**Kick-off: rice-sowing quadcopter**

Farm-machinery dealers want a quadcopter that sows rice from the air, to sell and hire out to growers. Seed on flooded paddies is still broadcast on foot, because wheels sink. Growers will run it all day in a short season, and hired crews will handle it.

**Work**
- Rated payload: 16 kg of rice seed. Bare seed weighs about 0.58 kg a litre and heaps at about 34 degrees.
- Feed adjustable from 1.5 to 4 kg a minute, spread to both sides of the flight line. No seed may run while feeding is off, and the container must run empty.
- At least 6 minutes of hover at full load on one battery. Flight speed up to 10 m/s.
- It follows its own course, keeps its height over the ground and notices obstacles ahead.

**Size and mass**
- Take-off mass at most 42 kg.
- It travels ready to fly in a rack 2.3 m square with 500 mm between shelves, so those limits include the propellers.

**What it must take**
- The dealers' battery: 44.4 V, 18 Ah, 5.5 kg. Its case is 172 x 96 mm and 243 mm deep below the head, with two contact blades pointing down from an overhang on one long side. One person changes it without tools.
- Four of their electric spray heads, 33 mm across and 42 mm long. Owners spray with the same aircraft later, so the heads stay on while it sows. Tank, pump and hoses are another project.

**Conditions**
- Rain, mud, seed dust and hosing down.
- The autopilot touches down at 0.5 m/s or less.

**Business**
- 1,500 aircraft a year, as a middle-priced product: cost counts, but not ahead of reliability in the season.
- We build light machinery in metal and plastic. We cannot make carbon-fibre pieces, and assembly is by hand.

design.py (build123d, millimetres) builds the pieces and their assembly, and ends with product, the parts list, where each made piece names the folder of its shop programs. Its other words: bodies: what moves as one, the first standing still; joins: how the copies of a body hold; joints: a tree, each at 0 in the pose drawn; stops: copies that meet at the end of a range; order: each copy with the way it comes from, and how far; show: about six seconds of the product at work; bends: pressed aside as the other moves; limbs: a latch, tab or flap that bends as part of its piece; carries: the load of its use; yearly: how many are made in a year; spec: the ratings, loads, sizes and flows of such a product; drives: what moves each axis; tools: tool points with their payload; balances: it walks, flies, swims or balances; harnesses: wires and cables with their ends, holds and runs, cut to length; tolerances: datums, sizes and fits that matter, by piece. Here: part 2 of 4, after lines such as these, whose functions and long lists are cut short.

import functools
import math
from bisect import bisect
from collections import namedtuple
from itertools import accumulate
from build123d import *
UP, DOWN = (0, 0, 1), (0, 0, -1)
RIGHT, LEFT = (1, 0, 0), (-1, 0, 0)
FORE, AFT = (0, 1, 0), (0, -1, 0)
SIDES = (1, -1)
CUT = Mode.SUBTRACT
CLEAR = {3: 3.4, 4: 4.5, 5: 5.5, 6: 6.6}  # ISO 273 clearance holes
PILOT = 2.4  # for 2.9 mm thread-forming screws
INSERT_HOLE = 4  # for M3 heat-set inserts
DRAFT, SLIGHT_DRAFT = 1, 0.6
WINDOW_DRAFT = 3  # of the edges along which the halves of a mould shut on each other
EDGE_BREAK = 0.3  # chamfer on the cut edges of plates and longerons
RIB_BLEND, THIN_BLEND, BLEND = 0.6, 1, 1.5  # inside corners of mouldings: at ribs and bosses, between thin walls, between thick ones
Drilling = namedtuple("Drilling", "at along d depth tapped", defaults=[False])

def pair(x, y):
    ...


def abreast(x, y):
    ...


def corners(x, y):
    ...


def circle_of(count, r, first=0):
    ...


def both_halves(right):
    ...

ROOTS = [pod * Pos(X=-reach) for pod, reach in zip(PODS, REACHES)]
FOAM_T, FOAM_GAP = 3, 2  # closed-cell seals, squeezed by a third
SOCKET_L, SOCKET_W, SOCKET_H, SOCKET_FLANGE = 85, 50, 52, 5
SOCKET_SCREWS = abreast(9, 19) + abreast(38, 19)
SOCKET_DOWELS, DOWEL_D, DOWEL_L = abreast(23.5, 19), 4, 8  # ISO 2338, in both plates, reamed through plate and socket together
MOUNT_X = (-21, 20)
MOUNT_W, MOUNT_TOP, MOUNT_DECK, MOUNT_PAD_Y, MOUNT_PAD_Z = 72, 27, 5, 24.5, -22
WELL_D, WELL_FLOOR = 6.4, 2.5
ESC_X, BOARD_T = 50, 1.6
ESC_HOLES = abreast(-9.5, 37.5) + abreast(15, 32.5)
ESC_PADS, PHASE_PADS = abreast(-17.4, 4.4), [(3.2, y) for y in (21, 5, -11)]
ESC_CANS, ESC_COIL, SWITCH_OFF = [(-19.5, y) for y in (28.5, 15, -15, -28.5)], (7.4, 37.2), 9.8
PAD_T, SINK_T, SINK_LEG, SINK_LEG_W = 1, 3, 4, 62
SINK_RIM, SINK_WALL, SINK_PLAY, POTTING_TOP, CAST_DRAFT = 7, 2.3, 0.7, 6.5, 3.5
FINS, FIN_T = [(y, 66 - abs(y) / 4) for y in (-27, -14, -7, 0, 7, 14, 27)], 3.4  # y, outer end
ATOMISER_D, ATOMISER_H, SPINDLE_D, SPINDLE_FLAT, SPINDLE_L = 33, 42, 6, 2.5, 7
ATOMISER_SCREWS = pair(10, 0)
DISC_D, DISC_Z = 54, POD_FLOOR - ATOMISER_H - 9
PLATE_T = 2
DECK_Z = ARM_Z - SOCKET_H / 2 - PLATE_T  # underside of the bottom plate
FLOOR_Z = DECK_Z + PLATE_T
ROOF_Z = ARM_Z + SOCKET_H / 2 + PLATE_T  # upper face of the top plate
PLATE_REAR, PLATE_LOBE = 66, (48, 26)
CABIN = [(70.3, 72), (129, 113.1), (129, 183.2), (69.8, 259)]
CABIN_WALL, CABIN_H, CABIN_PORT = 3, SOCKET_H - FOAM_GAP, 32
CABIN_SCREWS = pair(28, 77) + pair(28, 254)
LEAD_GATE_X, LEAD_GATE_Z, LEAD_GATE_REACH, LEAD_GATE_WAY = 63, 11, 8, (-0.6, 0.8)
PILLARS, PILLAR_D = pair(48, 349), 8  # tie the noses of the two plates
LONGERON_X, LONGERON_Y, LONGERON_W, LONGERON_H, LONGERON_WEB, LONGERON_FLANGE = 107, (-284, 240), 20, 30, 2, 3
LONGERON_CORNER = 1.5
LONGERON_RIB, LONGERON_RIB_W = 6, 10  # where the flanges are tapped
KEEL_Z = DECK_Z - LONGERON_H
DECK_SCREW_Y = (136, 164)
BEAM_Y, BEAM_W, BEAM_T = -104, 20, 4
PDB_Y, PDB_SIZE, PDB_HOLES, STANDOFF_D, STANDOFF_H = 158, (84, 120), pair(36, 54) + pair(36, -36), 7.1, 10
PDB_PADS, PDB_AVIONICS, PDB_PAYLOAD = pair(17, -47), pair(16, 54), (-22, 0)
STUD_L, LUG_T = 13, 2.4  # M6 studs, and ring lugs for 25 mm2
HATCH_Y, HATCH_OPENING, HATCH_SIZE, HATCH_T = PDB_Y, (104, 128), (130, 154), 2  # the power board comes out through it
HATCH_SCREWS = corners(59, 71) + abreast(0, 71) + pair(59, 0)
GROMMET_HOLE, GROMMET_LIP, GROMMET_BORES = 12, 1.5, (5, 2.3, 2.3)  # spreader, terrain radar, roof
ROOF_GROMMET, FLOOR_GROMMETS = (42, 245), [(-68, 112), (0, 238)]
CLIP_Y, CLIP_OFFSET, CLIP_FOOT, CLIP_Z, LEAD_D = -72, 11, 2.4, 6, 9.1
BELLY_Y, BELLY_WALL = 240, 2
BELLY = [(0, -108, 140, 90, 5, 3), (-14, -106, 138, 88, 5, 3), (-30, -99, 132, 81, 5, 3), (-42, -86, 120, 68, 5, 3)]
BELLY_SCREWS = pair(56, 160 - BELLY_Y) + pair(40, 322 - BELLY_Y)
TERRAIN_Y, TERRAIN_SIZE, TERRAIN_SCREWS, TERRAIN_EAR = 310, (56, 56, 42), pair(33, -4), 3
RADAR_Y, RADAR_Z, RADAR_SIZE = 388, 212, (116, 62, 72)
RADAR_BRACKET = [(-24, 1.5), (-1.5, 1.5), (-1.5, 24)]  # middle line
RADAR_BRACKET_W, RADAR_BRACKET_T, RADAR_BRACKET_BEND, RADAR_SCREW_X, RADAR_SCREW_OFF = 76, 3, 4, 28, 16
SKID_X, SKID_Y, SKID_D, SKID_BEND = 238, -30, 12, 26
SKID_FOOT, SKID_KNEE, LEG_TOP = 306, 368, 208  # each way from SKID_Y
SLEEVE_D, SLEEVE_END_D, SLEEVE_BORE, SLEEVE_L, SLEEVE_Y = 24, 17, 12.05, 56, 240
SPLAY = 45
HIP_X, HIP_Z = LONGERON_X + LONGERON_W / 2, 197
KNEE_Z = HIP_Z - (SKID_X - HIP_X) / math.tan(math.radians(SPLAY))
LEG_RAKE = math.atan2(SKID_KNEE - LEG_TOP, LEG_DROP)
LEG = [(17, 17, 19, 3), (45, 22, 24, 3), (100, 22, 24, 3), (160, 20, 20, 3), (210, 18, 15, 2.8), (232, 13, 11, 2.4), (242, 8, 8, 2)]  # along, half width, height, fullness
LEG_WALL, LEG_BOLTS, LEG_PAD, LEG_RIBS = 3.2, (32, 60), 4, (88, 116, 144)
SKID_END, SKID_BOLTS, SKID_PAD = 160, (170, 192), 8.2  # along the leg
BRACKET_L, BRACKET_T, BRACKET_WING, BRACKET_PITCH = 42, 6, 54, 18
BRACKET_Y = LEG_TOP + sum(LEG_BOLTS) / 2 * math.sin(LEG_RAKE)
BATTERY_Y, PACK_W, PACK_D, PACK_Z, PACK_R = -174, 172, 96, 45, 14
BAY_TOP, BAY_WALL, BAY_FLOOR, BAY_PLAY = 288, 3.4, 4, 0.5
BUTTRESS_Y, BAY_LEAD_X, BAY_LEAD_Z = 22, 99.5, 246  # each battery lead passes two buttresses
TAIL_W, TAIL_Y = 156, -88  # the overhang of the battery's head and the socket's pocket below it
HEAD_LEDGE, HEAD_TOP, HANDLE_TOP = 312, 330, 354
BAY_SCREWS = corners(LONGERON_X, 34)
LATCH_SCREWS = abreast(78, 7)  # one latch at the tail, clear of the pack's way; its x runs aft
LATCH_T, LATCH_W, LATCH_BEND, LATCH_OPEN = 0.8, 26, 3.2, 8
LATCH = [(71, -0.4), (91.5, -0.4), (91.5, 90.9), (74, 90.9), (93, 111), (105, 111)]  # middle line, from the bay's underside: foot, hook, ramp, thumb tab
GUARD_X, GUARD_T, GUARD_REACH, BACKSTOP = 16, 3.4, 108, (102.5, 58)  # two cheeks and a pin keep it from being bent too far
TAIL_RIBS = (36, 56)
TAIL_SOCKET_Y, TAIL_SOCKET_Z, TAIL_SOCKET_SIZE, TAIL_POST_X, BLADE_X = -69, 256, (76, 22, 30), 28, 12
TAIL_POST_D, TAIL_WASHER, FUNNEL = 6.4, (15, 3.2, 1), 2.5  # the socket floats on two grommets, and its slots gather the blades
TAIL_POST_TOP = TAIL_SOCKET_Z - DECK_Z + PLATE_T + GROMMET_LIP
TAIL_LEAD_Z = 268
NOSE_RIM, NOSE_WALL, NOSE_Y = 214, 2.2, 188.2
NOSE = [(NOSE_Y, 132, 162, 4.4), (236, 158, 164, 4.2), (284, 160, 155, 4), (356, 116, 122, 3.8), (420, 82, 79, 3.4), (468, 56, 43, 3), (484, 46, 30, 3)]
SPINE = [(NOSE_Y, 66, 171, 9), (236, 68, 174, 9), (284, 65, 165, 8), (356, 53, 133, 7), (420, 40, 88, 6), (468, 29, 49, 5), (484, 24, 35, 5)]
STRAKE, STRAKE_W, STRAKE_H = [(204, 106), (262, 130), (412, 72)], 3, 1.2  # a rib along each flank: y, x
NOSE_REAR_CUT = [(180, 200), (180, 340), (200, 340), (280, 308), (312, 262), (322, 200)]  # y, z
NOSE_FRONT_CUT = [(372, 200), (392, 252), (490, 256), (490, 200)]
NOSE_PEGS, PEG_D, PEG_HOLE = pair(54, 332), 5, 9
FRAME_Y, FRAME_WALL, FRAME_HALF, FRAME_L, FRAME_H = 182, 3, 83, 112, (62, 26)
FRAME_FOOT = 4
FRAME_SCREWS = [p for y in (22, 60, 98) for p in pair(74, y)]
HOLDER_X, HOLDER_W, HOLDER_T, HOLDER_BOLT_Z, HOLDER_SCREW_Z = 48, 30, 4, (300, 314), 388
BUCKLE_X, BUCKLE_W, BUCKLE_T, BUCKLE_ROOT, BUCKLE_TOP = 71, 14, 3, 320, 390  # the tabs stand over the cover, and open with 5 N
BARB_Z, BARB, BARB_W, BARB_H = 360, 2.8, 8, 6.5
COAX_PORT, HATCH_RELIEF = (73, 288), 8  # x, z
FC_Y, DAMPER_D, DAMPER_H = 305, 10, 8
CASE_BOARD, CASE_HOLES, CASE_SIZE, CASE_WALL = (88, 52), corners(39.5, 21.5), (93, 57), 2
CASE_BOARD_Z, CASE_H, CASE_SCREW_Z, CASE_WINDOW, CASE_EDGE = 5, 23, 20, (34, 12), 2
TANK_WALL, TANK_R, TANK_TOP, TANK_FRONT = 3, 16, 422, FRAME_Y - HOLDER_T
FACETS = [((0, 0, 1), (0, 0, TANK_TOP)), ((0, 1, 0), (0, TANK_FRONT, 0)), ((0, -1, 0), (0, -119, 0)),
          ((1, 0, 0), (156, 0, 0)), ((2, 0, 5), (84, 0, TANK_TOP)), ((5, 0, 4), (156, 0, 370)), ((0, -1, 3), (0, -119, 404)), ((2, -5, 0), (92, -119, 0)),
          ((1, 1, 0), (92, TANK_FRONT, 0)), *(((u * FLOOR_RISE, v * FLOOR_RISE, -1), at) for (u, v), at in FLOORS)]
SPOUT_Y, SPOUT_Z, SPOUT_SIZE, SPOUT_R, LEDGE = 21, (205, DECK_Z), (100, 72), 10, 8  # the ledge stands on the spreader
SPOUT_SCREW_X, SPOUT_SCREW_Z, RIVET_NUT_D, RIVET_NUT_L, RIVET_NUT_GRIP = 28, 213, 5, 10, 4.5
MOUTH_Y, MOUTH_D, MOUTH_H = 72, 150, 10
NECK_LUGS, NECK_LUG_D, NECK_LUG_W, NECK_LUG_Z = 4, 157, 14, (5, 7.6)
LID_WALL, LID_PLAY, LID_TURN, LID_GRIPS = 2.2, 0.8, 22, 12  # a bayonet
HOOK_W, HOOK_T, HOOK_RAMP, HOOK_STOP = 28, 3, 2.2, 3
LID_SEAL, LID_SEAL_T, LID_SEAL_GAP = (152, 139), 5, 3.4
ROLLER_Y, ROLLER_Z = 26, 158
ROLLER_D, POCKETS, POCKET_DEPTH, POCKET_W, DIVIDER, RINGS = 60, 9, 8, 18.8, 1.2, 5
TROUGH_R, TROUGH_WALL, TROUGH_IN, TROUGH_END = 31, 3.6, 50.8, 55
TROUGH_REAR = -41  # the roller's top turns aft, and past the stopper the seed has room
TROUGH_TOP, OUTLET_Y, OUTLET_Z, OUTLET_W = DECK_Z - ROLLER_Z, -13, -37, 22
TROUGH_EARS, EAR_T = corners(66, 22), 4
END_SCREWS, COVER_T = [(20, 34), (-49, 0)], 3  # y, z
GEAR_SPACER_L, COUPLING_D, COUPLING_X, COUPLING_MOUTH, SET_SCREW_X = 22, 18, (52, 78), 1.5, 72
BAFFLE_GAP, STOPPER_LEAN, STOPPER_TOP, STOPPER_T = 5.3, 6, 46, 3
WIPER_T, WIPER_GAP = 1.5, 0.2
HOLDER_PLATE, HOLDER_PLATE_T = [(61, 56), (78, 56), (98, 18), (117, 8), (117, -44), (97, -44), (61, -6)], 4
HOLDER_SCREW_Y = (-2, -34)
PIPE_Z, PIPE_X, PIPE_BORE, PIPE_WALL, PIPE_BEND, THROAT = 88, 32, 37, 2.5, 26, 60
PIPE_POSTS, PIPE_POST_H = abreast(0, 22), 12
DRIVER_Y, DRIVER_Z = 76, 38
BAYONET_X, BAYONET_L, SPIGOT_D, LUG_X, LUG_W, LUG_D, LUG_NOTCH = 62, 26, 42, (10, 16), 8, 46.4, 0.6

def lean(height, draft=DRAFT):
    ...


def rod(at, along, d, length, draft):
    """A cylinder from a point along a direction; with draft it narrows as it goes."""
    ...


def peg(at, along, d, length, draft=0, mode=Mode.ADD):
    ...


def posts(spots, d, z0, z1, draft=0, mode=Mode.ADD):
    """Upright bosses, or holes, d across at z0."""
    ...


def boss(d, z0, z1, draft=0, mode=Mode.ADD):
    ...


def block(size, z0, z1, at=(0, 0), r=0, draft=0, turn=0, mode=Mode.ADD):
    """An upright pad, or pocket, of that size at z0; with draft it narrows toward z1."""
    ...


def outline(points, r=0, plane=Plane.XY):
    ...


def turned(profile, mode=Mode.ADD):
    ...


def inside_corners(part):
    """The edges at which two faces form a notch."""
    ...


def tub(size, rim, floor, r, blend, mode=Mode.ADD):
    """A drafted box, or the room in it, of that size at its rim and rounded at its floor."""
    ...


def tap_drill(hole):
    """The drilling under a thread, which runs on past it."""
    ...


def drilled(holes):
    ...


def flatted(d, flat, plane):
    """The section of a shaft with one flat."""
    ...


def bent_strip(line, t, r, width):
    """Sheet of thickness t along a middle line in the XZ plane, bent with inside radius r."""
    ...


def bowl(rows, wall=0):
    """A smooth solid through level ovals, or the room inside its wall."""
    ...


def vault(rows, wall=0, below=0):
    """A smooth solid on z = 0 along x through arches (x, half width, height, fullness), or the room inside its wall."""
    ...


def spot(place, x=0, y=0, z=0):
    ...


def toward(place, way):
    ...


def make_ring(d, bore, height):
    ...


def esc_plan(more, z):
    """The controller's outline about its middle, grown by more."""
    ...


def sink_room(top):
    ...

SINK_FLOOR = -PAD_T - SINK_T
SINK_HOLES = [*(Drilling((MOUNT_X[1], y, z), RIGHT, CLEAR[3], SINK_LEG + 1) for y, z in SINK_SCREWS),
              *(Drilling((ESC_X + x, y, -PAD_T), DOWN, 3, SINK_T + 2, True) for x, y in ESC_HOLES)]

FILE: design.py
def sink_casting():
    """A tray for the potted controller, with fins below and a leg on the motor mount."""
    out, x0, x1 = SINK_PLAY + SINK_WALL, MOUNT_X[1], MOUNT_X[1] + SINK_LEG
    with BuildPart() as sink:
        loft([Pos(X=ESC_X) * esc_plan(out - lean(z - SINK_FLOOR, 1.5), z) for z in (SINK_FLOOR, SINK_RIM)], ruled=True)
        add(Pos(X=ESC_X) * sink_room(SINK_RIM), mode=CUT)
        loft([outline([(x0, -half), (x, -half), (x, half), (x0, half)], plane=Plane.XY.offset(z))
              for x, half, z in ((x1 + 0.25, SINK_LEG_W / 2 + 0.8, SINK_FLOOR), (x1 - 0.2, SINK_LEG_W / 2, MOUNT_PAD_Z))], ruled=True)
        for y, end in FINS:
            block((end - x0 - 1, FIN_T), SINK_FLOOR, MOUNT_PAD_Z + 1, ((end + x0 + 1) / 2, y), r=1.6, draft=2.5)
            fillet(sink.edges(Select.NEW), 0.8)
        posts([(ESC_X + x, y) for x, y in ESC_HOLES], 7, SINK_FLOOR, SINK_FLOOR - 2, 7)
    return sink.part


def make_heat_sink():
    with BuildPart() as sink:
        add(sink_casting())
        drilled(SINK_HOLES)
    return sink.part


def make_potting():
    with BuildPart() as resin:
        add(sink_room(POTTING_TOP))
        split(bisect_by=Plane.XY.offset(BOARD_T))
        posts(ESC_HOLES, 5.7, BOARD_T, BOARD_T + 1.7, mode=CUT)
        posts(ESC_CANS, 10.4, BOARD_T, POTTING_TOP, mode=CUT)
        switches = [(x + s * SWITCH_OFF, y) for x, y in PHASE_PADS for s in SIDES]
        for spots, size, high in ((ESC_CANS, (10.6, 10.6), 2), (switches, (12, 10), 2.4), ([ESC_COIL], (6.2, 6.2), 4.5)):
            for at in spots:
                block(size, BOARD_T, BOARD_T + high, at, mode=CUT)
    return resin.part


def card(size, holes, t, d=3.2):
    with BuildPart() as sheet:
        with BuildSketch():
            RectangleRounded(*size, 3)
            with Locations(*holes):
                Circle(d / 2, mode=CUT)
        extrude(amount=t)
    return sheet.part


def esc_sheet(more, t, d):
    with BuildPart() as sheet:
        extrude(esc_plan(more, 0), t, dir=UP)
        posts(ESC_HOLES, d, 0, t, mode=CUT)
    return sheet.part


def make_thermal_pad():
    return esc_sheet(0.1, PAD_T, CLEAR[3])


def make_speed_controller():
    return esc_sheet(0, BOARD_T, 3.2)


def make_atomiser():
    r = ATOMISER_D / 2
    with BuildPart() as body:
        turned([(0, 0), (r + 2.5, 0), (r + 2.5, -4), (r, -9), (r - 1, 4 - ATOMISER_H), (r + 1, -ATOMISER_H), (0, -ATOMISER_H)])
        peg((1 - r, 0, -14), LEFT, 7, 13, 3)  # the nipple for the spray hose, which is off while it sows
        boss(SPINDLE_D + 0.06, -ATOMISER_H, -ATOMISER_H + 20, mode=CUT)
        posts(ATOMISER_SCREWS, 3, 0, -8, mode=CUT)
    return body.part


def make_atomiser_spindle():
    with BuildPart() as spindle:
        boss(SPINDLE_D, 0, 19.9)
        extrude(flatted(SPINDLE_D, SPINDLE_FLAT, Plane.XY), -SPINDLE_L)
        boss(3, -SPINDLE_L, 0, mode=CUT)
    return spindle.part


def make_atomiser_disc():
    with BuildPart() as disc:
        turned([(0, 0), (DISC_D / 2 - 3, 0), (DISC_D / 2, 2), (DISC_D / 2 - 0.1, 5), (DISC_D / 2 - 1.5, 5), (DISC_D / 2 - 4, 2), (5.4, 2), (5.2, 8), (0, 8)])
        for k, at in enumerate(circle_of(12, 15)):  # vanes
            block((13, 1.2), 2, 4, at, turn=30 * k)
        extrude(flatted(SPINDLE_D + 0.14, SPINDLE_FLAT + 0.07, Plane.XY.offset(2)), 6, mode=CUT)
        boss(CLEAR[3], 0, 2, mode=CUT)
    return disc.part


# ======================================================================== centre frame
SOCKET_SPOTS = [tuple(spot(root, x, y)[:2]) for root in ROOTS for x, y in SOCKET_SCREWS]
DOWEL_SPOTS = [tuple(spot(root, x, y)[:2]) for root in ROOTS for x, y in SOCKET_DOWELS]
THROUGH_SPOTS = [(x, y) for x, y in SOCKET_SPOTS if abs(abs(x) - LONGERON_X) < 1]  # these screws take the longerons with them
DECK_SCREWS = [p for y in DECK_SCREW_Y for p in pair(LONGERON_X, y)]
BRACKET_SCREW_Y = [SKID_Y + end * BRACKET_Y + s * BRACKET_PITCH / 2 for end in SIDES for s in SIDES]


def moved(spots, y):
    return [(u, v + y) for u, v in spots]


def frame_plate(nose):
    """The plan that both plates share: the cabin, a lobe over each socket, and a nose."""
    out, half = PLATE_LOBE
    rear = [tuple(spot(ROOTS[3], x, y)[:2]) for x, y in ((out, -half), (out, half), (14, half))]
    front = [tuple(spot(ROOTS[0], x, y)[:2]) for x, y in ((6, -half), (out, -half), (out, half), (4, half + 16))]
    return outline(both_halves([(86, PLATE_REAR), *rear, *front, *nose]), 5)


def plate_holes(*patterns):
    return [Drilling((x, y, PLATE_T), DOWN, d, PLATE_T) for spots, d in patterns for x, y in spots]


CLINCH_HOLE = 4.2  # for M3 self-clinching nuts and standoffs
RADAR_NUTS = pair(RADAR_SCREW_X, RADAR_Y - RADAR_SCREW_OFF)
BELLY_NUTS = moved(BELLY_SCREWS, BELLY_Y) + moved(TERRAIN_SCREWS, TERRAIN_Y)
BOTTOM_PLATE_HOLES = plate_holes((RADAR_NUTS + BELLY_NUTS, CLINCH_HOLE), (moved(PDB_HOLES, PDB_Y), STANDOFF_D))
PLATE_DOWEL_HOLES = plate_holes((DOWEL_SPOTS, DOWEL_D))


def bottom_plate_blank():
    with BuildSketch() as blank:
        add(frame_plate([(90, 310), (62, 381)]))
        for spots, d in ((SOCKET_SPOTS + DECK_SCREWS + PILLARS, CLEAR[4]), (FLOOR_GROMMETS, GROMMET_HOLE), (CABIN_SCREWS, CLEAR[3])):
            with Locations(*spots):
                Circle(d / 2, mode=CUT)
    return blank.sketch


def make_bottom_plate():
    with BuildPart() as plate:
        extrude(bottom_plate_blank(), PLATE_T, dir=UP)
        drilled(BOTTOM_PLATE_HOLES + PLATE_DOWEL_HOLES)
    return plate.part


FC_PLACE = Pos(0, FC_Y, ROOF_Z + DAMPER_H) * Rot(Z=90)
DAMPER_SPOTS = [tuple(spot(FC_PLACE, x, y)[:2]) for x, y in CASE_HOLES]
ROOF_NUTS = moved(FRAME_SCREWS, FRAME_Y) + DAMPER_SPOTS
TOP_PLATE_HOLES = plate_holes((moved(HATCH_SCREWS, HATCH_Y) + ROOF_NUTS, CLINCH_HOLE))


def top_plate_blank():
    with BuildSketch() as blank:
        add(frame_plate([(84, 298), (64, 358)]))
        for spots, d in ((SOCKET_SPOTS + PILLARS, CLEAR[4]), ([ROOF_GROMMET], GROMMET_HOLE), (NOSE_PEGS, PEG_HOLE)):
            with Locations(*spots):
                Circle(d / 2, mode=CUT)
        with Locations((0, HATCH_Y)):
            RectangleRounded(*HATCH_OPENING, 10, mode=CUT)
    return blank.sketch


def make_top_plate():
    with BuildPart() as plate:
        extrude(top_plate_blank(), PLATE_T, dir=UP)
        drilled(TOP_PLATE_HOLES + PLATE_DOWEL_HOLES)
    return plate.part


def make_hatch():
    return card(HATCH_SIZE, HATCH_SCREWS, HATCH_T, CLEAR[3])


def make_hatch_gasket():
    with BuildPart() as gasket:
        add(card(HATCH_SIZE, HATCH_SCREWS, FOAM_T, CLINCH_HOLE))
        block(HATCH_OPENING, 0, FOAM_T, r=10, mode=CUT)
    return gasket.part


def cabin_plan(inset, z):
    with BuildSketch(Plane.XY.offset(z)) as plan:
        add(outline(both_halves(CABIN), 8))
        if inset:
            offset(amount=-inset)
    return plan.sketch


def lead_gates():
    """Arches at the foot of the rear wall for the two battery leads."""
    with BuildPart() as gates:
        for x, y in pair(LEAD_GATE_X, CABIN[0][1]):
            extrude(outline([(x - 11, -6), (x - 9, LEAD_GATE_Z + 8), (x + 9, LEAD_GATE_Z + 8), (x + 11, -6)], 5, Plane.XZ.offset(-y)), LEAD_GATE_REACH, both=True)
    return gates.part


def cabin_moulding():
    slant = lean(CABIN_H, SLIGHT_DRAFT)
    with BuildPart() as wall:
        loft([cabin_plan(0, 0), cabin_plan(slant, CABIN_H)], ruled=True)
        loft([cabin_plan(CABIN_WALL, 0), cabin_plan(CABIN_WALL - slant, CABIN_H)], ruled=True, mode=CUT)
        posts(CABIN_SCREWS, 6.6, 0, 10, DRAFT)
        posts(CABIN_SCREWS, PILOT, 0, 8.5, mode=CUT)
        add(lead_gates(), mode=CUT)
    return wall.part


CABIN_HOLES = [Drilling(spot(Pos(Z=-FLOOR_Z) * root), toward(root, LEFT), CABIN_PORT, 9) for root in ROOTS]  # for the leads of each arm


def make_cabin_wall():
    with BuildPart() as wall:
        add(cabin_moulding())
        drilled(CABIN_HOLES)
    return wall.part


def make_roof_seal():
    with BuildPart() as tape:
        extrude(cabin_plan(-1, 0), FOAM_T, dir=UP)
        extrude(cabin_plan(CABIN_WALL + 1, 0), FOAM_T, dir=UP, mode=CUT)
    return tape.part


def make_lead_seal(side):
    """Sealant round a battery lead in its gate."""
    way = Vector(side * LEAD_GATE_WAY[0], LEAD_GATE_WAY[1])
    with BuildPart() as seal:
        extrude(cabin_plan(0, 0), CABIN_H, dir=UP)
        extrude(cabin_plan(2 * CABIN_WALL, 0), CABIN_H, dir=UP, mode=CUT)
        add(lead_gates().solids().sort_by(Axis.X)[side > 0], mode=Mode.INTERSECT)
        peg(Vector(side * LEAD_GATE_X, CABIN[0][1] + CABIN_WALL, LEAD_GATE_Z) - way * 15, way, LEAD_D, 30, mode=CUT)
    return seal.part


PILLAR_HOLES = [Drilling((0, 0, 0), UP, 4, 8, True), Drilling((0, 0, SOCKET_H), DOWN, 4, 8, True)]


def make_nose_pillar():
    with BuildPart() as pillar:
        boss(PILLAR_D, 0, SOCKET_H)
        drilled(PILLAR_HOLES)
        drilled([tap_drill(hole) for hole in PILLAR_HOLES])
    return pillar.part


def longeron_section():
    x, z, rib_x, rib_z = LONGERON_W / 2 - LONGERON_WEB, LONGERON_H / 2 - LONGERON_FLANGE, LONGERON_RIB_W / 2, LONGERON_H / 2 - LONGERON_RIB
    with BuildSketch() as section:
        RectangleRounded(LONGERON_W, LONGERON_H, LONGERON_CORNER)
        add(outline(both_halves([(rib_x, -rib_z), (rib_x, -z), (x, -z), (x, z), (rib_x, z), (rib_x, rib_z)]), 1), mode=CUT)
    return section.sketch


LONGERON_TOP_Y = sorted({*DECK_SCREW_Y, *HOLDER_SCREW_Y, CLIP_Y, *(y for _, y in moved(BAY_SCREWS + LATCH_SCREWS, BATTERY_Y))})
LONGERON_HOLES = [*(Drilling((0, y, LONGERON_H / 2), DOWN, 4, LONGERON_RIB, True) for y in LONGERON_TOP_Y),
                  *(Drilling((0, y, s * LONGERON_H / 2), (0, 0, -s), d, LONGERON_RIB) for x, y in THROUGH_SPOTS if x > 0 for s, d in ((1, 5.2), (-1, 8.5))),
                  *(Drilling((0, y, -LONGERON_H / 2), UP, 5, LONGERON_RIB, True) for y in BRACKET_SCREW_Y),
                  Drilling((0, BEAM_Y, -LONGERON_H / 2), UP, 4, LONGERON_RIB, True)]


def make_longeron():
    with BuildPart() as beam:
        extrude(Plane.XZ.offset(-LONGERON_Y[1]) * longeron_section(), LONGERON_Y[1] - LONGERON_Y[0])
        chamfer([edge for end in beam.faces().filter_by(Axis.Y) for edge in end.outer_wire().edges()], EDGE_BREAK)
        drilled(LONGERON_HOLES)
    return beam.part


BEAM_HOLES = [Drilling((x, y, BEAM_T / 2), DOWN, CLEAR[4], BEAM_T) for x, y in pair(LONGERON_X, 0)]


def make_cross_beam():
    with BuildPart() as beam:
        Box(2 * HIP_X, BEAM_W, BEAM_T)
        drilled(BEAM_HOLES)
    return beam.part


def belly_body(wall=0):
    with BuildPart() as body:
        add(bowl(BELLY, wall), rotation=(0, 0, 90))
        if wall:
            split(bisect_by=Plane.XY.offset(BELLY[-1][0] + wall))
            fillet(body.faces().sort_by(Axis.Z)[0].edges(), BLEND)
    return body.part


def make_belly_cover():
    floor = BELLY[-1][0]
    with BuildPart() as cover:
        add(belly_body())
        add(belly_body(BELLY_WALL), mode=CUT)
        posts(BELLY_SCREWS, WELL_D + 3, 0, floor + 1, -SLIGHT_DRAFT)
        fillet(inside_corners(cover.part).filter_by(GeomType.CIRCLE).group_by(Axis.Y)[-1], THIN_BLEND)
        posts(BELLY_SCREWS, WELL_D, -WELL_FLOOR, floor, -SLIGHT_DRAFT, CUT)
        posts(BELLY_SCREWS, CLEAR[3], 0, -WELL_FLOOR, mode=CUT)
        block((TERRAIN_SIZE[0] + 1, TERRAIN_SIZE[1] + 1), floor, floor + BELLY_WALL, (0, TERRAIN_Y - BELLY_Y), r=8.5, mode=CUT)
    return cover.part


def make_power_board():
    with BuildPart() as board:
        add(card(PDB_SIZE, PDB_HOLES, BOARD_T, 4.3))
        posts(PDB_PADS, CLEAR[6], 0, BOARD_T, mode=CUT)
    return board.part


def make_power_stud():
    with BuildPart() as stud:
        block((11, 11), -3, 0, r=1)
        boss(CLEAR[6] - 0.1, 0, BOARD_T)
        boss(6, BOARD_T, STUD_L)
    return stud.part


def make_grommet(hole, bore):
    with BuildPart() as grommet:
        boss(hole + 4, -GROMMET_LIP, PLATE_T + GROMMET_LIP)
        fillet(grommet.edges().filter_by(GeomType.CIRCLE), 1)
        add(make_ring(hole + 6, hole, PLATE_T), mode=CUT)
        boss(bore, -2, PLATE_T + 2, mode=CUT)
    return grommet.part


def make_lead_clip():
    """Nylon P-clip; its screw stands at the origin."""
    with BuildPart() as clip:
        block((CLIP_OFFSET + 6, 10), 0, CLIP_FOOT, ((6 - CLIP_OFFSET) / 2, 0))
        peg((-CLIP_OFFSET, -5, CLIP_Z), FORE, LEAD_D + 2.4, 10)
        peg((-CLIP_OFFSET, -5, CLIP_Z), FORE, LEAD_D, 10, mode=CUT)
        boss(CLEAR[4], 0, CLIP_FOOT, mode=CUT)
    return clip.part


# ======================================================================== landing gear
def leg_place(side, end):
    """x down the leg from the hip to the knee, z out of the bracket's face."""
    hip, knee = Vector(side * HIP_X, SKID_Y + end * LEG_TOP, HIP_Z), Vector(side * SKID_X, SKID_Y + end * SKID_KNEE, KNEE_Z)
    splay = math.radians(SPLAY)
    return Plane(hip, x_dir=knee - hip, z_dir=(side * math.cos(splay), 0, math.sin(splay))).location


LEGS = [leg_place(side, end) for side in SIDES for end in SIDES]
WING = Plane((HIP_X - LONGERON_X, 0, HIP_Z - KEEL_Z), x_dir=FORE, z_dir=toward(LEGS[0], UP))  # its y runs up the slope
BRACKET_HOLES = [*(Drilling((0, s * BRACKET_PITCH / 2, 0), DOWN, CLEAR[5], BRACKET_T) for s in SIDES),
                 *(Drilling(spot(WING.location, s * (LEG_BOLTS[1] - LEG_BOLTS[0]) / 2 * math.sin(LEG_RAKE), -along * math.cos(LEG_RAKE)), tuple(-WING.z_dir), 5, BRACKET_T, True)
                   for along in LEG_BOLTS for s in SIDES)]


def bracket_section():
    def on_wing(down, deep):
        p = WING.from_local_coords((0, -down, -deep))
        return p.X, p.Z

    splay = math.radians(SPLAY)
    top = (HIP_Z - KEEL_Z) / math.cos(splay)
    under = top + BRACKET_T * (1 - math.sin(splay)) / math.cos(splay)
    heel = -LONGERON_W / 2
    return outline([(heel, 0), (heel, -BRACKET_T), on_wing(under, BRACKET_T), on_wing(BRACKET_WING, BRACKET_T), on_wing(BRACKET_WING, 0), on_wing(top, 0)], 2)


def make_leg_bracket():
    with BuildPart() as bracket:
        extrude(Plane.XZ * bracket_section(), BRACKET_L / 2, both=True)
        drilled(BRACKET_HOLES)
    return bracket.part


def leg_body(wall=0):
    x0, x1 = LEG[0][0] + 0.5 + wall, LEG[-1][0] - 0.5 - wall
    with BuildPart() as body:
        add(vault(LEG, wall))
        extrude(outline([(x0, -1), (x0 + 6, 30), (x1 - 16, 30), (x1, -1)], plane=Plane.XZ), 30, both=True, mode=Mode.INTERSECT)
    return body.part


LEG_WELLS = [([(x, 0) for x in LEG_BOLTS], 10.5, LEG_PAD, CLEAR[5]), ([(x, 0) for x in SKID_BOLTS], 8.6, SKID_PAD, CLEAR[4])]  # spots, well, its floor, hole


def make_leg():
    with BuildPart() as room:  # ribs, wells and the skid's saddles
        add(leg_body(LEG_WALL))
        for spots, well, _, _ in LEG_WELLS:
            posts(spots, well + 5, 0, 30, -DRAFT, CUT)
        for x in SKID_BOLTS:
            block((12, SKID_D + 4), 0, 30, (x, 0), r=1.5, draft=-DRAFT, mode=CUT)
        for x in LEG_RIBS:
            block((2, 50), 0, 30, (x, 0), draft=-SLIGHT_DRAFT, mode=CUT)
    with BuildPart() as leg:
        add(leg_body())
        add(room.part, mode=CUT)
        peg((SKID_END, 0, 0), RIGHT, SKID_D, 45, mode=CUT)
        for spots, well, floor, hole in LEG_WELLS:
            posts(spots, well, floor, 30, -DRAFT, CUT)
            posts(spots, hole, 0, floor, mode=CUT)
    return leg.part


SKID_PLACES = [Pos(s * SKID_X, SKID_Y, SLEEVE_D / 2) * Rot(Z=90 - 90 * s) for s in SIDES]
SKID_LEGS = [SKID_PLACES[0].inverse() * leg for leg in LEGS[:2]]
SKID_LINE = [spot(SKID_LEGS[0], SKID_END), (0, SKID_KNEE, KNEE_Z - SLEEVE_D / 2), (0, SKID_FOOT, 0),
             (0, -SKID_FOOT, 0), (0, -SKID_KNEE, KNEE_Z - SLEEVE_D / 2), spot(SKID_LEGS[1], SKID_END)]
SKID_HOLES = [Drilling(spot(leg, x, 0, SKID_D / 2 + 1), toward(leg, DOWN), CLEAR[4], SKID_D + 2) for leg in SKID_LEGS for x in SKID_BOLTS]


def make_skid():
    points = [Vector(*p) for p in SKID_LINE]
    with BuildPart() as skid:
        with BuildLine() as path:
            last = points[0]
            for a, b, c in zip(points, points[1:], points[2:]):
                u, v = (b - a).normalized(), (c - b).normalized()
                setback = SKID_BEND * math.tan(math.radians(u.get_angle(v)) / 2)
                Line(last, b - u * setback)
                TangentArc(b - u * setback, last := b + v * setback, tangent=u)
            Line(last, points[-1])
        with BuildSketch(Plane(points[0], z_dir=points[1] - points[0])):
            Circle(SKID_D / 2)
        sweep(path=path.wire())
        drilled(SKID_HOLES)
    return skid.part


def make_skid_sleeve():
    bore, end = SLEEVE_BORE / 2, SLEEVE_END_D / 2
    with BuildPart() as sleeve:
        with BuildSketch(Plane.XZ):
            with BuildLine():
                Polyline((end, 0), (bore, 0), (bore, SLEEVE_L), (end, SLEEVE_L))
                ThreePointArc((end, SLEEVE_L), (SLEEVE_D / 2, SLEEVE_L / 2), (end, 0))
            make_face()
        revolve(axis=Axis.Z)
    return sleeve.part


# ======================================================================== tail
BAY_OPENING = (PACK_W + 2 * BAY_PLAY, PACK_D + 2 * BAY_PLAY)
BAY_HOLES = [*(Drilling((x, y, BAY_LEAD_Z - DECK_Z), AFT, LEAD_D + 0.1, 2 * y) for x, y in pair(BAY_LEAD_X, BUTTRESS_Y + 3)),
             *(Drilling((s * (GUARD_X + 2), -BACKSTOP[0], BACKSTOP[1]), (-s, 0, 0), DOWEL_D - 0.1, 4) for s in SIDES)]

def bay_moulding():
    high = BAY_TOP - DECK_Z
    w, d = (size + 2 * BAY_WALL for size in BAY_OPENING)
    with BuildPart() as pocket:
        block((TAIL_W - 2 * BAY_WALL, -TAIL_Y - 2 * BAY_WALL), BAY_FLOOR, high, (0, TAIL_Y / 2), r=9, draft=-SLIGHT_DRAFT)
        block((w, d), 0, high, r=PACK_R + BAY_WALL, draft=SLIGHT_DRAFT, mode=CUT)
        fillet(pocket.edges().filter_by_position(Axis.Z, 0, high - 1), BLEND)
    with BuildPart() as bay:
        block((w, d), 0, high, r=PACK_R + BAY_WALL, draft=SLIGHT_DRAFT)
        block((TAIL_W, -TAIL_Y), 0, high, (0, TAIL_Y / 2), r=12, draft=SLIGHT_DRAFT)
        for s in SIDES:  # buttresses
            for y in (BUTTRESS_Y, -BUTTRESS_Y):
                inner = w / 2 - 2
                foot, tip = [(s * inner, y - 2.2), (s * (HIP_X - 2), y - 2.2), (s * (HIP_X - 2), y + 2.2), (s * inner, y + 2.2)], 2.2 - lean(high, SLIGHT_DRAFT)
                head = [(s * (inner + 1), y - tip), (s * (inner + 7), y - tip), (s * (inner + 7), y + tip), (s * (inner + 1), y + tip)]
                loft([outline(foot), outline(head, plane=Plane.XY.offset(high))], ruled=True)
        for x, reach in ((GUARD_X, GUARD_REACH), *((x, 4 - TAIL_Y) for x in TAIL_RIBS)):
            for at in pair(x, (TAIL_Y + 3 - reach) / 2):
                block((GUARD_T, reach + TAIL_Y + 3), 0, high, at, r=1.5, draft=SLIGHT_DRAFT)
        fillet(inside_corners(bay.part), BLEND)
        block((2 * HIP_X, d + 4), 0, BAY_FLOOR, r=6, draft=DRAFT)
        fillet(inside_corners(bay.part).group_by(Axis.Z)[-1], THIN_BLEND)
        block(BAY_OPENING, 0, high, r=PACK_R, draft=-SLIGHT_DRAFT, mode=CUT)
        block(BAY_OPENING, high - 6, high, r=PACK_R, draft=-15, mode=CUT)
        add(pocket.part, mode=CUT)
        y, z = TAIL_SOCKET_Y, TAIL_LEAD_Z - DECK_Z
        extrude(outline([(y - 9, high + 9), (y - 8, z - 7), (y + 8, z - 7), (y + 9, high + 9)], 6, Plane.YZ), TAIL_W, both=True, mode=CUT)
        posts(pair(TAIL_POST_X, y), TAIL_POST_D - 0.2, TAIL_POST_TOP, 1, -DRAFT)
        for at in pair(TAIL_POST_X, y):
            for turn in (0, 90):
                block((14, 1.6), TAIL_SOCKET_Z - DECK_Z - GROMMET_LIP, 1, at, draft=-SLIGHT_DRAFT, turn=turn)
        fillet(inside_corners(bay.part).filter_by_position(Axis.Z, BAY_FLOOR - 0.1, TAIL_POST_TOP - 10), RIB_BLEND)
        posts(pair(TAIL_POST_X, y), PILOT, TAIL_POST_TOP, 22, mode=CUT)
        posts(pair(TAIL_POST_X, y), 4.2, 0, 19, DRAFT, CUT)
        posts([*BAY_SCREWS, *((v, -u) for u, v in LATCH_SCREWS), (0, y + 5)], CLEAR[4], 0, BAY_FLOOR, mode=CUT)  # the last one drains the pocket
    return bay.part


def make_battery_bay():
    with BuildPart() as bay:
        add(bay_moulding())
        drilled(BAY_HOLES)
    return bay.part


def make_battery_latch():
    with BuildPart() as latch:
        bent_strip(LATCH, LATCH_T, LATCH_BEND, LATCH_W)
        posts(LATCH_SCREWS, CLEAR[4], 0, -LATCH_T, mode=CUT)
    return latch.part


def make_battery():
    """The ribbed case of the pack; z = 0 is the face under its head."""
    bottom = PACK_Z - BAY_TOP
    with BuildPart() as pack:
        block((PACK_W, PACK_D), bottom + 6, 0, r=PACK_R)
        fillet(pack.edges().group_by(Axis.Z)[0], 4)
        for at in corners(PACK_W / 2 - 18, PACK_D / 2 - 14):
            block((30, 22), bottom, bottom + 10, at, r=10)
        for s in SIDES:
            with BuildSketch(Plane.XZ.offset(s * PACK_D / 2)):
                with Locations((0, bottom / 2 - 8)), GridLocations(18, 0, 8, 1):
                    SlotOverall(-bottom - 52, 10, 90)
            extrude(amount=-s * 4, mode=CUT)
            with BuildSketch(Plane.YZ.offset(s * PACK_W / 2)):
                with Locations((0, bottom / 2 - 8)), GridLocations(0, 98, 1, 2):
                    RectangleRounded(52, 90, 8)
            extrude(amount=-s * 2, mode=CUT)
    return pack.part


def make_battery_head():
    """Management electronics, switch, gauge, handle and the two contact blades."""
    ledge, top, handle = (z - BAY_TOP for z in (HEAD_LEDGE, HEAD_TOP, HANDLE_TOP))
    with BuildPart() as head:
        block((PACK_W + 4, PACK_D + 6), 0, ledge, r=PACK_R + 3)
        block((TAIL_W, -TAIL_Y), 0, ledge, (0, TAIL_Y / 2), r=12)
        block((148, PACK_D - 2), ledge, top, r=16, draft=14)
        block((92, 52), ledge, top - 6, (0, -48), r=12, draft=24)
        with BuildSketch(Plane.XZ.offset(-24)):
            add(outline([(-66, top - 9), (-54, handle), (54, handle), (66, top - 9)], 5))
            add(outline([(-56, top - 16), (-46, handle - 9), (46, handle - 9), (56, top - 16)], 4), mode=CUT)
        extrude(amount=9, both=True)
        posts([(28, -18)], 16, top, top + 1.5)
        posts([(x, -18) for x in range(-36, 5, 10)], 5, top, top + 0.8)
        for at in pair(BLADE_X, TAIL_SOCKET_Y):
            block((3, 14), 0, -15, at)
            block((3, 14), -15, -18, at, draft=18)
    return head.part


def make_battery_socket():
    w, d, h = TAIL_SOCKET_SIZE
    with BuildPart() as socket:
        block((w, d), 0, h, r=4)
        for at in pair(BLADE_X, 0):
            block((3.1, 14.4), h, h - 18, at, mode=CUT)
            block((3.1 + 2 * FUNNEL, 14.4 + 2 * FUNNEL), h, h - 2 * FUNNEL, at, draft=30, mode=CUT)
        posts(pair(TAIL_POST_X, 0), GROMMET_HOLE, 0, h, mode=CUT)
        posts(pair(TAIL_POST_X, 0), GROMMET_HOLE + 6, PLATE_T, h, mode=CUT)
    return socket.part


# ======================================================================== nose and avionics
NOSE_PLACE = Pos(0, 0, NOSE_RIM) * Rot(Z=90)  # the cover's x runs forward


@functools.cache
def nose_body(wall=0):
    with BuildPart() as body:
        for rows, below in ((NOSE, wall), (SPINE, -10)):
            with BuildPart() as arch:
                add(vault(rows, wall, below))
                if wall:
                    split(bisect_by=Plane((NOSE_Y + wall, 0, BARB_Z - NOSE_RIM), z_dir=(1, 0, -lean(1, 0.8))))
                if wall == NOSE_WALL:
                    fillet(arch.faces().sort_by(Axis.X)[0].edges().sort_by(Axis.Z)[-1], THIN_BLEND)
        if not wall:
            fillet(inside_corners(body.part), NOSE_WALL)  # the creases beside the spine
    return body.part


def nose_strakes():
    with BuildPart() as strakes:
        with BuildSketch(Plane.XY.offset(40)):
            with BuildLine():
                FilletPolyline(*STRAKE, radius=80)
            trace(line_width=STRAKE_W)
            mirror(about=Plane.XZ)
        extrude(amount=200, dir=UP)
        add(vault(NOSE, -STRAKE_H), mode=Mode.INTERSECT)
    return strakes.part


def nose_cuts():
    with BuildPart() as cuts:
        for line in (NOSE_REAR_CUT, NOSE_FRONT_CUT):
            extrude(outline([(y, z - NOSE_RIM) for y, z in line], 4, Plane.XZ), 190, both=True)
    return cuts.part


def buckle_windows():
    with BuildPart() as windows:
        for at in abreast(NOSE_Y, BUCKLE_X):
            block((2 * NOSE_WALL + 1, BARB_W + 0.6), BARB_Z - NOSE_RIM - 0.1, BARB_Z - NOSE_RIM + BARB_H + 0.5, at)
    return windows.part


def make_nose_cover():
    pegs, shoulder = [(y, x) for x, y in NOSE_PEGS], ROOF_Z + GROMMET_LIP - NOSE_RIM
    with BuildPart() as stems:
        for at in pegs:
            for turn in (0, 90):
                block((10, 1.3), shoulder, 170, at, draft=-SLIGHT_DRAFT, turn=turn)
        fillet(inside_corners(stems.part), RIB_BLEND)
    with BuildPart() as room:
        add(nose_body(NOSE_WALL))
        add(stems.part, mode=CUT)
    with BuildPart() as cover:
        add(nose_body())
        add(nose_strakes())
        add(room.part, mode=CUT)
        add(nose_cuts(), mode=CUT)
        add(buckle_windows(), mode=CUT)
        for at in pegs:
            for turn in (0, 90):
                block((PEG_D + 0.8, 1.3), shoulder, shoulder - 8, at, draft=SLIGHT_DRAFT, turn=turn)  # tight in its grommet
    return cover.part


def frame_foot(y):
    """The thickness of the antenna frame's foot, which tapers forward for draft."""
    return FRAME_FOOT - lean(y, SLIGHT_DRAFT)


HOLDER_BOLTS, BUCKLE_BOLTS = ([p for z in HOLDER_BOLT_Z for p in pair(x, z)] for x in (HOLDER_X, BUCKLE_X))


def make_antenna_frame():
    with BuildPart() as frame:
        for s in SIDES:
            ends = []
            for y, high in zip((0, FRAME_L), FRAME_H):
                less = lean(y, SLIGHT_DRAFT)
                out, wall, toe = FRAME_HALF - less, FRAME_HALF - 4 + less, FRAME_HALF - 15 + less
                section = [(out, 0), (out, high), (wall, high), (wall, frame_foot(y)), (toe, frame_foot(y)), (toe, 0)]
                ends.append(outline([(s * x, z) for x, z in section], plane=Plane.XZ.offset(-y)))
            loft(ends, ruled=True)
        block((2 * FRAME_HALF - 2, FRAME_WALL), 0, FRAME_H[0], (0, FRAME_WALL / 2))
        fillet(inside_corners(frame.part).filter_by_position(Axis.X, 2 - FRAME_HALF, FRAME_HALF - 2), THIN_BLEND)
        posts(FRAME_SCREWS, CLEAR[3], 0, FRAME_FOOT, mode=CUT)
        with BuildSketch(Plane.XZ):
            with Locations(*moved(HOLDER_BOLTS + BUCKLE_BOLTS, -ROOF_Z)):
                Circle(CLEAR[3] / 2)
            with Locations(*moved(pair(*COAX_PORT), -ROOF_Z)):
                Circle(3.5)
            with Locations(*pair(BUCKLE_X, BUCKLE_ROOT - ROOF_Z)):
                RectangleRounded(BUCKLE_W + 1, FRAME_H[0], 0.5, align=(Align.CENTER, Align.MIN))
            RectangleRounded(HATCH_SIZE[0] + 2, 2 * HATCH_RELIEF, 1)
        extrude(amount=-FRAME_WALL - THIN_BLEND, mode=CUT)
    return frame.part


def make_container_holder():
    """Lies on its back; y is the height over the lower bolt."""
    holes = [(0, z - HOLDER_BOLT_Z[0]) for z in (*HOLDER_BOLT_Z, HOLDER_SCREW_Z)]
    with BuildPart() as holder:
        block((HOLDER_W, holes[2][1] + 16), 0, HOLDER_T, (0, holes[2][1] / 2), r=6, draft=2)
        posts(holes, CLEAR[3], 0, HOLDER_T, mode=CUT)
    return holder.part


def make_cover_buckle():
    """Lies on its back; y is the height over the lower bolt."""
    barb, top = BARB_Z - HOLDER_BOLT_Z[0], BUCKLE_TOP - HOLDER_BOLT_Z[0]
    with BuildPart() as buckle:
        block((BUCKLE_W, top + 6), 0, BUCKLE_T, (0, top / 2 - 3), r=3, draft=DRAFT)
        extrude(outline([(barb, BUCKLE_T), (barb, BUCKLE_T + BARB), (barb + 1, BUCKLE_T + BARB), (barb + BARB_H, BUCKLE_T)], plane=Plane.YZ), BARB_W / 2, both=True)
        posts([(0, z - HOLDER_BOLT_Z[0]) for z in HOLDER_BOLT_Z], CLEAR[3], 0, BUCKLE_T, mode=CUT)
    return buckle.part


CELL_AERIAL_SIZE, CELL_AERIAL_Z = (64, 3, 18), 318


def make_cellular_aerial():
    with BuildPart() as patch:
        Box(*CELL_AERIAL_SIZE, align=(Align.CENTER, Align.MIN, Align.MIN))
    return patch.part


CASE_SEAM = CASE_BOARD_Z + BOARD_T
CASE_ROOM = tuple(size - 2 * CASE_WALL for size in CASE_SIZE)


def make_case_tray():
    with BuildPart() as tray:
        tub(CASE_SIZE, CASE_SEAM, 0, 5, CASE_EDGE)
        tub(CASE_ROOM, CASE_SEAM, CASE_WALL - 0.4, 3, THIN_BLEND, CUT)
        posts(CASE_HOLES, 6.2, CASE_BOARD_Z, 1, -DRAFT)
        fillet(inside_corners(tray.part), RIB_BLEND)
        posts(CASE_HOLES, CLEAR[3], 0, CASE_BOARD_Z, -DRAFT, CUT)
    return tray.part


def case_windows():
    half, high = CASE_WINDOW[0] / 2, CASE_WINDOW[1]
    with BuildPart() as windows:
        extrude(outline(both_halves([(half + lean(high + 3, WINDOW_DRAFT), -3), (half, high)]), 1.5, Plane.YZ), CASE_SIZE[0], both=True)
    return windows.part


def make_case_lid():
    high = CASE_H - CASE_SEAM
    with BuildPart() as pillar:
        boss(6.2, 0, high - CASE_WALL, -DRAFT)
        boss(10.4, CASE_SCREW_Z - CASE_SEAM - 2, high - CASE_WALL, -DRAFT)
        boss(12, high - CASE_WALL, high - CASE_WALL + 0.5)
        fillet(inside_corners(pillar.part), RIB_BLEND)
    with BuildPart() as lid:
        tub(CASE_SIZE, 0, high, 5, CASE_EDGE)
        tub(CASE_ROOM, 0, high - CASE_WALL, 3, THIN_BLEND, CUT)
        add(case_windows(), mode=CUT)
        with Locations(*CASE_HOLES):
            add(pillar.part)
        posts(CASE_HOLES, WELL_D, CASE_SCREW_Z - CASE_SEAM, high, -DRAFT, CUT)
        posts(CASE_HOLES, CLEAR[3], CASE_SCREW_Z - CASE_SEAM, 0, -DRAFT, CUT)
    return lid.part


def make_flight_board():
    return card(CASE_BOARD, CASE_HOLES, BOARD_T)


def make_damper():
    with BuildPart() as damper:
        r = DAMPER_D / 2
        turned([(0, -5), (1.5, -5), (1.5, 0), (r, 0), (r, 1.5), (r - 1, DAMPER_H / 2), (r, DAMPER_H - 1.5), (r, DAMPER_H), (1.5, DAMPER_H), (1.5, 2), (0, 2)])
    return damper.part


def make_radar_bracket():
    """x runs forward to the radar's back."""
    with BuildPart() as bracket:
        bent_strip(RADAR_BRACKET, RADAR_BRACKET_T, RADAR_BRACKET_BEND, RADAR_BRACKET_W)
        posts(abreast(-RADAR_SCREW_OFF, RADAR_SCREW_X), CLEAR[3], 0, RADAR_BRACKET_T, mode=CUT)
        for s in SIDES:
            peg((0, s * RADAR_SCREW_X, RADAR_SCREW_OFF), LEFT, CLEAR[3], RADAR_BRACKET_T, mode=CUT)
    return bracket.part


RADAR_SCREWS = pair(RADAR_SCREW_X, FLOOR_Z + RADAR_SCREW_OFF - RADAR_Z)  # x, z


def make_front_radar():
    w, d, h = RADAR_SIZE
    with BuildPart() as radar:
        extrude(outline([(0, h / 2), (d, h / 2), (d, -h / 6), (d - 26, -h / 2), (0, -h / 2)], plane=Plane.YZ), w / 2, both=True)
        fillet(radar.edges().filter_by(lambda edge: edge.center().Y > 1), 9)
        for x, z in RADAR_SCREWS:
            peg((x, 0, z), FORE, 3, 8, mode=CUT)
    return radar.part


def make_terrain_radar():
    with BuildPart() as radar:
        block(TERRAIN_SIZE[:2], 0, -TERRAIN_SIZE[2] - 2, r=8)
        chamfer(radar.edges().group_by(Axis.Z)[0], 1.5)
        block((2 * TERRAIN_SCREWS[0][0] + 9, 10), 0, -TERRAIN_EAR, (0, TERRAIN_SCREWS[0][1]), r=4)
        posts(TERRAIN_SCREWS, CLEAR[3], 0, -TERRAIN_EAR, mode=CUT)
    return radar.part


# ======================================================================== container
def faceted(facets, r, wall):
    """A convex body with edges of radius r, or the room inside its wall."""
    core = Solid.make_box(600, 600, 600, Plane((-300, -300, 0)))
    for (u, v, w), (x, y, z) in facets:
        for s in SIDES if u else (1,):
            core = core.split(Plane((s * x, y, z), z_dir=(s * u, v, w)).offset(-r), Keep.BOTTOM)
    return core.offset_3d([], r - wall, kind=Kind.ARC)


def neck_lugs():
    with BuildPart() as lugs:
        for k, at in enumerate(circle_of(NECK_LUGS, MOUTH_D / 2)):
            block((12, NECK_LUG_W), *NECK_LUG_Z, at, turn=360 * k / NECK_LUGS)
        boss(NECK_LUG_D, 0, MOUTH_H, mode=Mode.INTERSECT)
    return lugs.part


@functools.cache
def container_body(wall=0):
    """The moulded skin before its two ends are trimmed, or the room inside it."""
    x, y0, y1, z = SPOUT_SIZE[0] / 2 + LEDGE, SPOUT_Y - SPOUT_SIZE[1] / 2 - LEDGE, SPOUT_Y + SPOUT_SIZE[1] / 2 + 6, SPOUT_Z[1]
    throat = [(RIGHT, (x, 0, 0)), (FORE, (0, y1, 0)), (AFT, (0, y0, 0)), (DOWN, (0, 0, z)), (UP, (0, 0, z + 100))]
    with BuildPart() as body:
        add(faceted(FACETS, TANK_R, wall))
        add(faceted(throat, 5, wall))
        fillet(body.edges(Select.NEW), 2 + wall)
        block([size - 2 * wall for size in SPOUT_SIZE], SPOUT_Z[0], z + 8, (0, SPOUT_Y), r=SPOUT_R - wall)
        posts([(0, MOUTH_Y)], MOUTH_D - 2 * wall, TANK_TOP - 8, TANK_TOP + MOUTH_H)
        for level, r in ((z + wall, 0.8), (TANK_TOP - wall, 2)):
            ledge = body.faces().filter_by(Plane.XY).filter_by_position(Axis.Z, level - 0.01, level + 0.01)[0]
            fillet(ledge.inner_wires()[0].edges(), r + wall)
        if not wall:
            add(Pos(0, MOUTH_Y, TANK_TOP) * neck_lugs())
    return body.part


LID_PLACE = Pos(0, MOUTH_Y, TANK_TOP + NECK_LUG_Z[0] - HOOK_T)
SPOUT_REAR = SPOUT_Y - SPOUT_SIZE[1] / 2
RIVET_NUTS = [*(((x, TANK_FRONT, z), FORE) for x, z in pair(HOLDER_X, HOLDER_SCREW_Z)), *(((x, SPOUT_REAR, z), AFT) for x, z in pair(SPOUT_SCREW_X, SPOUT_SCREW_Z))]
CONTAINER_HOLES = [Drilling(at, tuple(-v for v in out), RIVET_NUT_D, TANK_WALL + 1) for at, out in RIVET_NUTS]


def make_container():
    with BuildPart() as tank:
        add(container_body())
        add(container_body(TANK_WALL), mode=CUT)
        drilled(CONTAINER_HOLES)
    return tank.part


def make_rivet_nut():
    with BuildPart() as nut:
        boss(RIVET_NUT_D, 0, -RIVET_NUT_L)
        boss(3, 0, -RIVET_NUT_L, mode=CUT)
        boss(4, 0, -RIVET_NUT_GRIP, mode=CUT)
    return nut.part


LID_ROOF = MOUTH_H + LID_SEAL_GAP - NECK_LUG_Z[0] + HOOK_T
LID_BORE, HOOK_R = NECK_LUG_D + 2 * LID_PLAY + 0.4, MOUTH_D / 2 + LID_PLAY
HOOK_Y, HOOK_TOP = (NECK_LUG_W / 2 - HOOK_W, NECK_LUG_W / 2), HOOK_T + NECK_LUG_Z[1] - NECK_LUG_Z[0]


def round_lid(side_view, ring):
    """What lies both in a side view (y, z) and in a ring (radius, z), at each lug of the neck."""
    with BuildPart() as one:
        extrude(outline(side_view, plane=Plane.YZ), LID_BORE, dir=RIGHT)
        turned(ring, Mode.INTERSECT)
    return [one.part.rotate(Axis.Z, 360 * k / NECK_LUGS) for k in range(NECK_LUGS)]


def hook_windows():
    """Over each hook, outside the seal."""
    (y0, y1), top, r, past = HOOK_Y, 20, LID_BORE / 2 + 0.1, HOOK_Y[1] + HOOK_STOP + 0.5
    flare = lean(top, WINDOW_DRAFT)
    side_view = [(y0 - 0.5, HOOK_T - HOOK_RAMP), (y1 - NECK_LUG_W, HOOK_T), (y1, HOOK_T), (y1 + 0.1, HOOK_TOP), (past, HOOK_TOP),
                 (past + flare, top), (y0 - 0.5 - flare, top)]
    return round_lid(side_view, [(HOOK_R - 0.1, 0), (r, 0), (r + lean(top), top), (HOOK_R - 0.1 - flare, top)])


def make_lid():
    (y0, y1), top, r = HOOK_Y, LID_ROOF + LID_WALL, LID_BORE / 2
    with BuildPart() as lid:
        boss(LID_BORE + 2 * LID_WALL, 0, top, DRAFT)
        fillet(lid.edges().sort_by(Axis.Z)[-1], 0.8)
        posts(circle_of(LID_GRIPS, r + LID_WALL, 15), 3.4, 0, top - 1, DRAFT)
        boss(LID_BORE, 0, LID_ROOF, DRAFT, CUT)
        spigot = LID_SEAL[1] / 2 + 0.5  # the seal is stretched over it
        turned([(spigot, LID_ROOF), (spigot - 0.1, LID_ROOF - LID_SEAL_T), (spigot - 1.2, LID_ROOF - LID_SEAL_T), (spigot - 1.3, LID_ROOF)])
        stop = HOOK_TOP + 1  # the windows leave a ramp, a land and a stop of each block
        add(round_lid([(y0, 0), (y1 + HOOK_STOP, 0), (y1 + HOOK_STOP + lean(stop), stop), (y0, stop)], [(HOOK_R + 0.1, 0), (r + 1, 0), (r + 1, stop), (HOOK_R, stop)]))
        add(hook_windows(), mode=CUT)
    return lid.part


def make_lid_seal():
    return make_ring(*LID_SEAL, LID_SEAL_T)


# ======================================================================== spreader
ROLLER = Pos(0, ROLLER_Y, ROLLER_Z)
PIPE = Pos(0, ROLLER_Y + OUTLET_Y, PIPE_Z) * Rot(Z=180)  # its y runs aft, to the fans
DRIVER_PLACE = PIPE * Pos(0, DRIVER_Y, DRIVER_Z) * Rot(Z=180)
OUTLETS = [Pos(s * BAYONET_X, -THROAT - PIPE_BEND, 0) * Rot(Z=90 - 90 * s) for s in SIDES]  # from the T-pipe's origin, x outward
STOPPER_TIP = circle_of(1, ROLLER_D / 2 + BAFFLE_GAP, 90 - STOPPER_LEAN)[0]


def stopper_section(play=0):
    """A V: its short leg carries the wiper, its long one roofs the way down."""
    (y, z), rear, t = STOPPER_TIP, TROUGH_REAR + 0.3 - play, STOPPER_T
    return outline([(y + play, z - play), (y + play, STOPPER_TOP + play), (y - t - play, STOPPER_TOP + play), (y - t - play, z + t + 0.5 + play),
                    (rear, STOPPER_TOP + play), (rear, STOPPER_TOP - t - play)], 0.8)


def make_stopper():
    with BuildPart() as stopper:
        extrude(Plane.YZ * stopper_section(), TROUGH_END - 0.1, both=True)
    return stopper.part


WIPER_SIZE = (STOPPER_TOP - ROLLER_D / 2 - WIPER_GAP, 2 * TROUGH_IN + 1)


def make_wiper():
    """A rubber lip that strikes the pockets off, and shuts the way when the roller stands."""
    with BuildPart() as wiper:
        block(WIPER_SIZE, 0, WIPER_T, r=0.8)
    return wiper.part


def trough_section(wall, spread):
    r, rear, lip = TROUGH_R + wall, TROUGH_REAR - wall, OUTLET_Y - OUTLET_W / 2 - 0.4 * wall
    knee = (rear + 0.3, lip - rear - r)
    with BuildSketch(Plane.YZ) as section:
        with BuildLine():
            Polyline((r, 0), (r + spread, TROUGH_TOP), (rear - spread, TROUGH_TOP), (rear, 0), knee, (lip, -r), (0, -r))
            RadiusArc((0, -r), (r, 0), -r)
        make_face()
        fillet(section.vertices().sort_by_distance(knee)[0], 2 * BLEND + wall)
    return section.sketch


def trough_room():
    with BuildPart() as room:
        extrude(trough_section(0, lean(TROUGH_TOP, SLIGHT_DRAFT)), TROUGH_END, both=True)
        block((2 * TROUGH_END, OUTLET_W), OUTLET_Z, -20, (0, OUTLET_Y), draft=-DRAFT)
        block((2 * TROUGH_IN, 100), OUTLET_Z, TROUGH_TOP, draft=-SLIGHT_DRAFT, mode=Mode.INTERSECT)
        ends = room.edges().filter_by(lambda edge: abs(edge.center().X) > TROUGH_IN - 1)
        fillet(ends.filter_by_position(Axis.Z, OUTLET_Z + 1, TROUGH_TOP - 1), BLEND)
    return room.part


TROUGH_HOLES = [Drilling((x, TROUGH_REAR - TROUGH_WALL, z), FORE, CLEAR[3], TROUGH_WALL) for x, z in pair(SPOUT_SCREW_X, SPOUT_SCREW_Z - ROLLER_Z)]


def end_openings(side):
    """On the right (1) the way for the coupling, on the left the way out for roller and wiper; the stopper's slot and two inserts' holes."""
    end, inward = side * TROUGH_END, (-side, 0, 0)
    with BuildSketch(Plane.YZ.offset(end), mode=Mode.PRIVATE) as section:
        add(stopper_section(0.25))
        if side < 0:
            with Locations((STOPPER_TIP[0], STOPPER_TOP + 0.5)):
                Rectangle(2 * WIPER_T + 0.6, WIPER_SIZE[0] + 5, align=(Align.CENTER, Align.MAX))
    slot = Solid.extrude(section.sketch.face(), Vector(inward) * 5.5)
    return [rod((end, 0, 0), inward, COUPLING_D + 1.2 if side > 0 else ROLLER_D + 1.4, 6, DRAFT), slot,
            *(rod((end, y, z), inward, INSERT_HOLE, 5, 0) for y, z in END_SCREWS)]


def trough_moulding():
    foot, pipe_posts = PIPE_Z + PIPE_POST_H - ROLLER_Z, moved(PIPE_POSTS, OUTLET_Y)
    with BuildPart() as body:
        extrude(trough_section(TROUGH_WALL, -lean(TROUGH_TOP, SLIGHT_DRAFT)), TROUGH_END, both=True)
        spout = both_halves([(OUTLET_W / 2 + 3, OUTLET_Z), (OUTLET_W / 2 + 3 + lean(12), OUTLET_Z + 12)])
        extrude(outline([(OUTLET_Y + y, z) for y, z in spout], plane=Plane.YZ), TROUGH_END, both=True)
        block((2 * TROUGH_EARS[0][0] + 12, 2 * TROUGH_EARS[0][1] + 12), TROUGH_TOP - EAR_T, TROUGH_TOP, r=6, draft=DRAFT)
        fillet(inside_corners(body.part).filter_by(lambda edge: edge.length > 2 * OUTLET_W), BLEND)  # under the ears, and along the outlet
        posts(pipe_posts, 8, foot, -17, -DRAFT)
        fillet(body.edges(Select.NEW), BLEND)
        for s in SIDES:
            peg((s * TROUGH_END, *END_SCREWS[1]), (-s, 0, 0), 10, 7)
            fillet(body.edges(Select.NEW).filter_by(Axis.X), RIB_BLEND)
            add(end_openings(s), mode=CUT)
        add(trough_room(), mode=CUT)
        posts(pipe_posts, INSERT_HOLE, foot, foot + 6, mode=CUT)
        for at, deep in zip(pipe_posts, (24.5, 33)):
            posts([at], INSERT_HOLE, foot + 6, foot + deep, SLIGHT_DRAFT, CUT)
        posts(TROUGH_EARS, INSERT_HOLE, TROUGH_TOP - EAR_T, TROUGH_TOP, mode=CUT)
    return body.part


def make_spreader_body():
    with BuildPart() as body:
        add(trough_moulding())
        drilled(TROUGH_HOLES)
    return body.part


def spreader_holder_blank():
    with BuildSketch() as blank:
        add(outline(HOLDER_PLATE, 4))
        with Locations(*((LONGERON_X, y) for y in HOLDER_SCREW_Y)):
            Circle(CLEAR[4] / 2, mode=CUT)
        with Locations(*(p for p in moved(TROUGH_EARS, ROLLER_Y) if p[0] > 0)):
            Circle(CLEAR[3] / 2, mode=CUT)
    return blank.sketch


def make_spreader_holder():
    with BuildPart() as holder:
        extrude(spreader_holder_blank(), HOLDER_PLATE_T, dir=UP)
    return holder.part
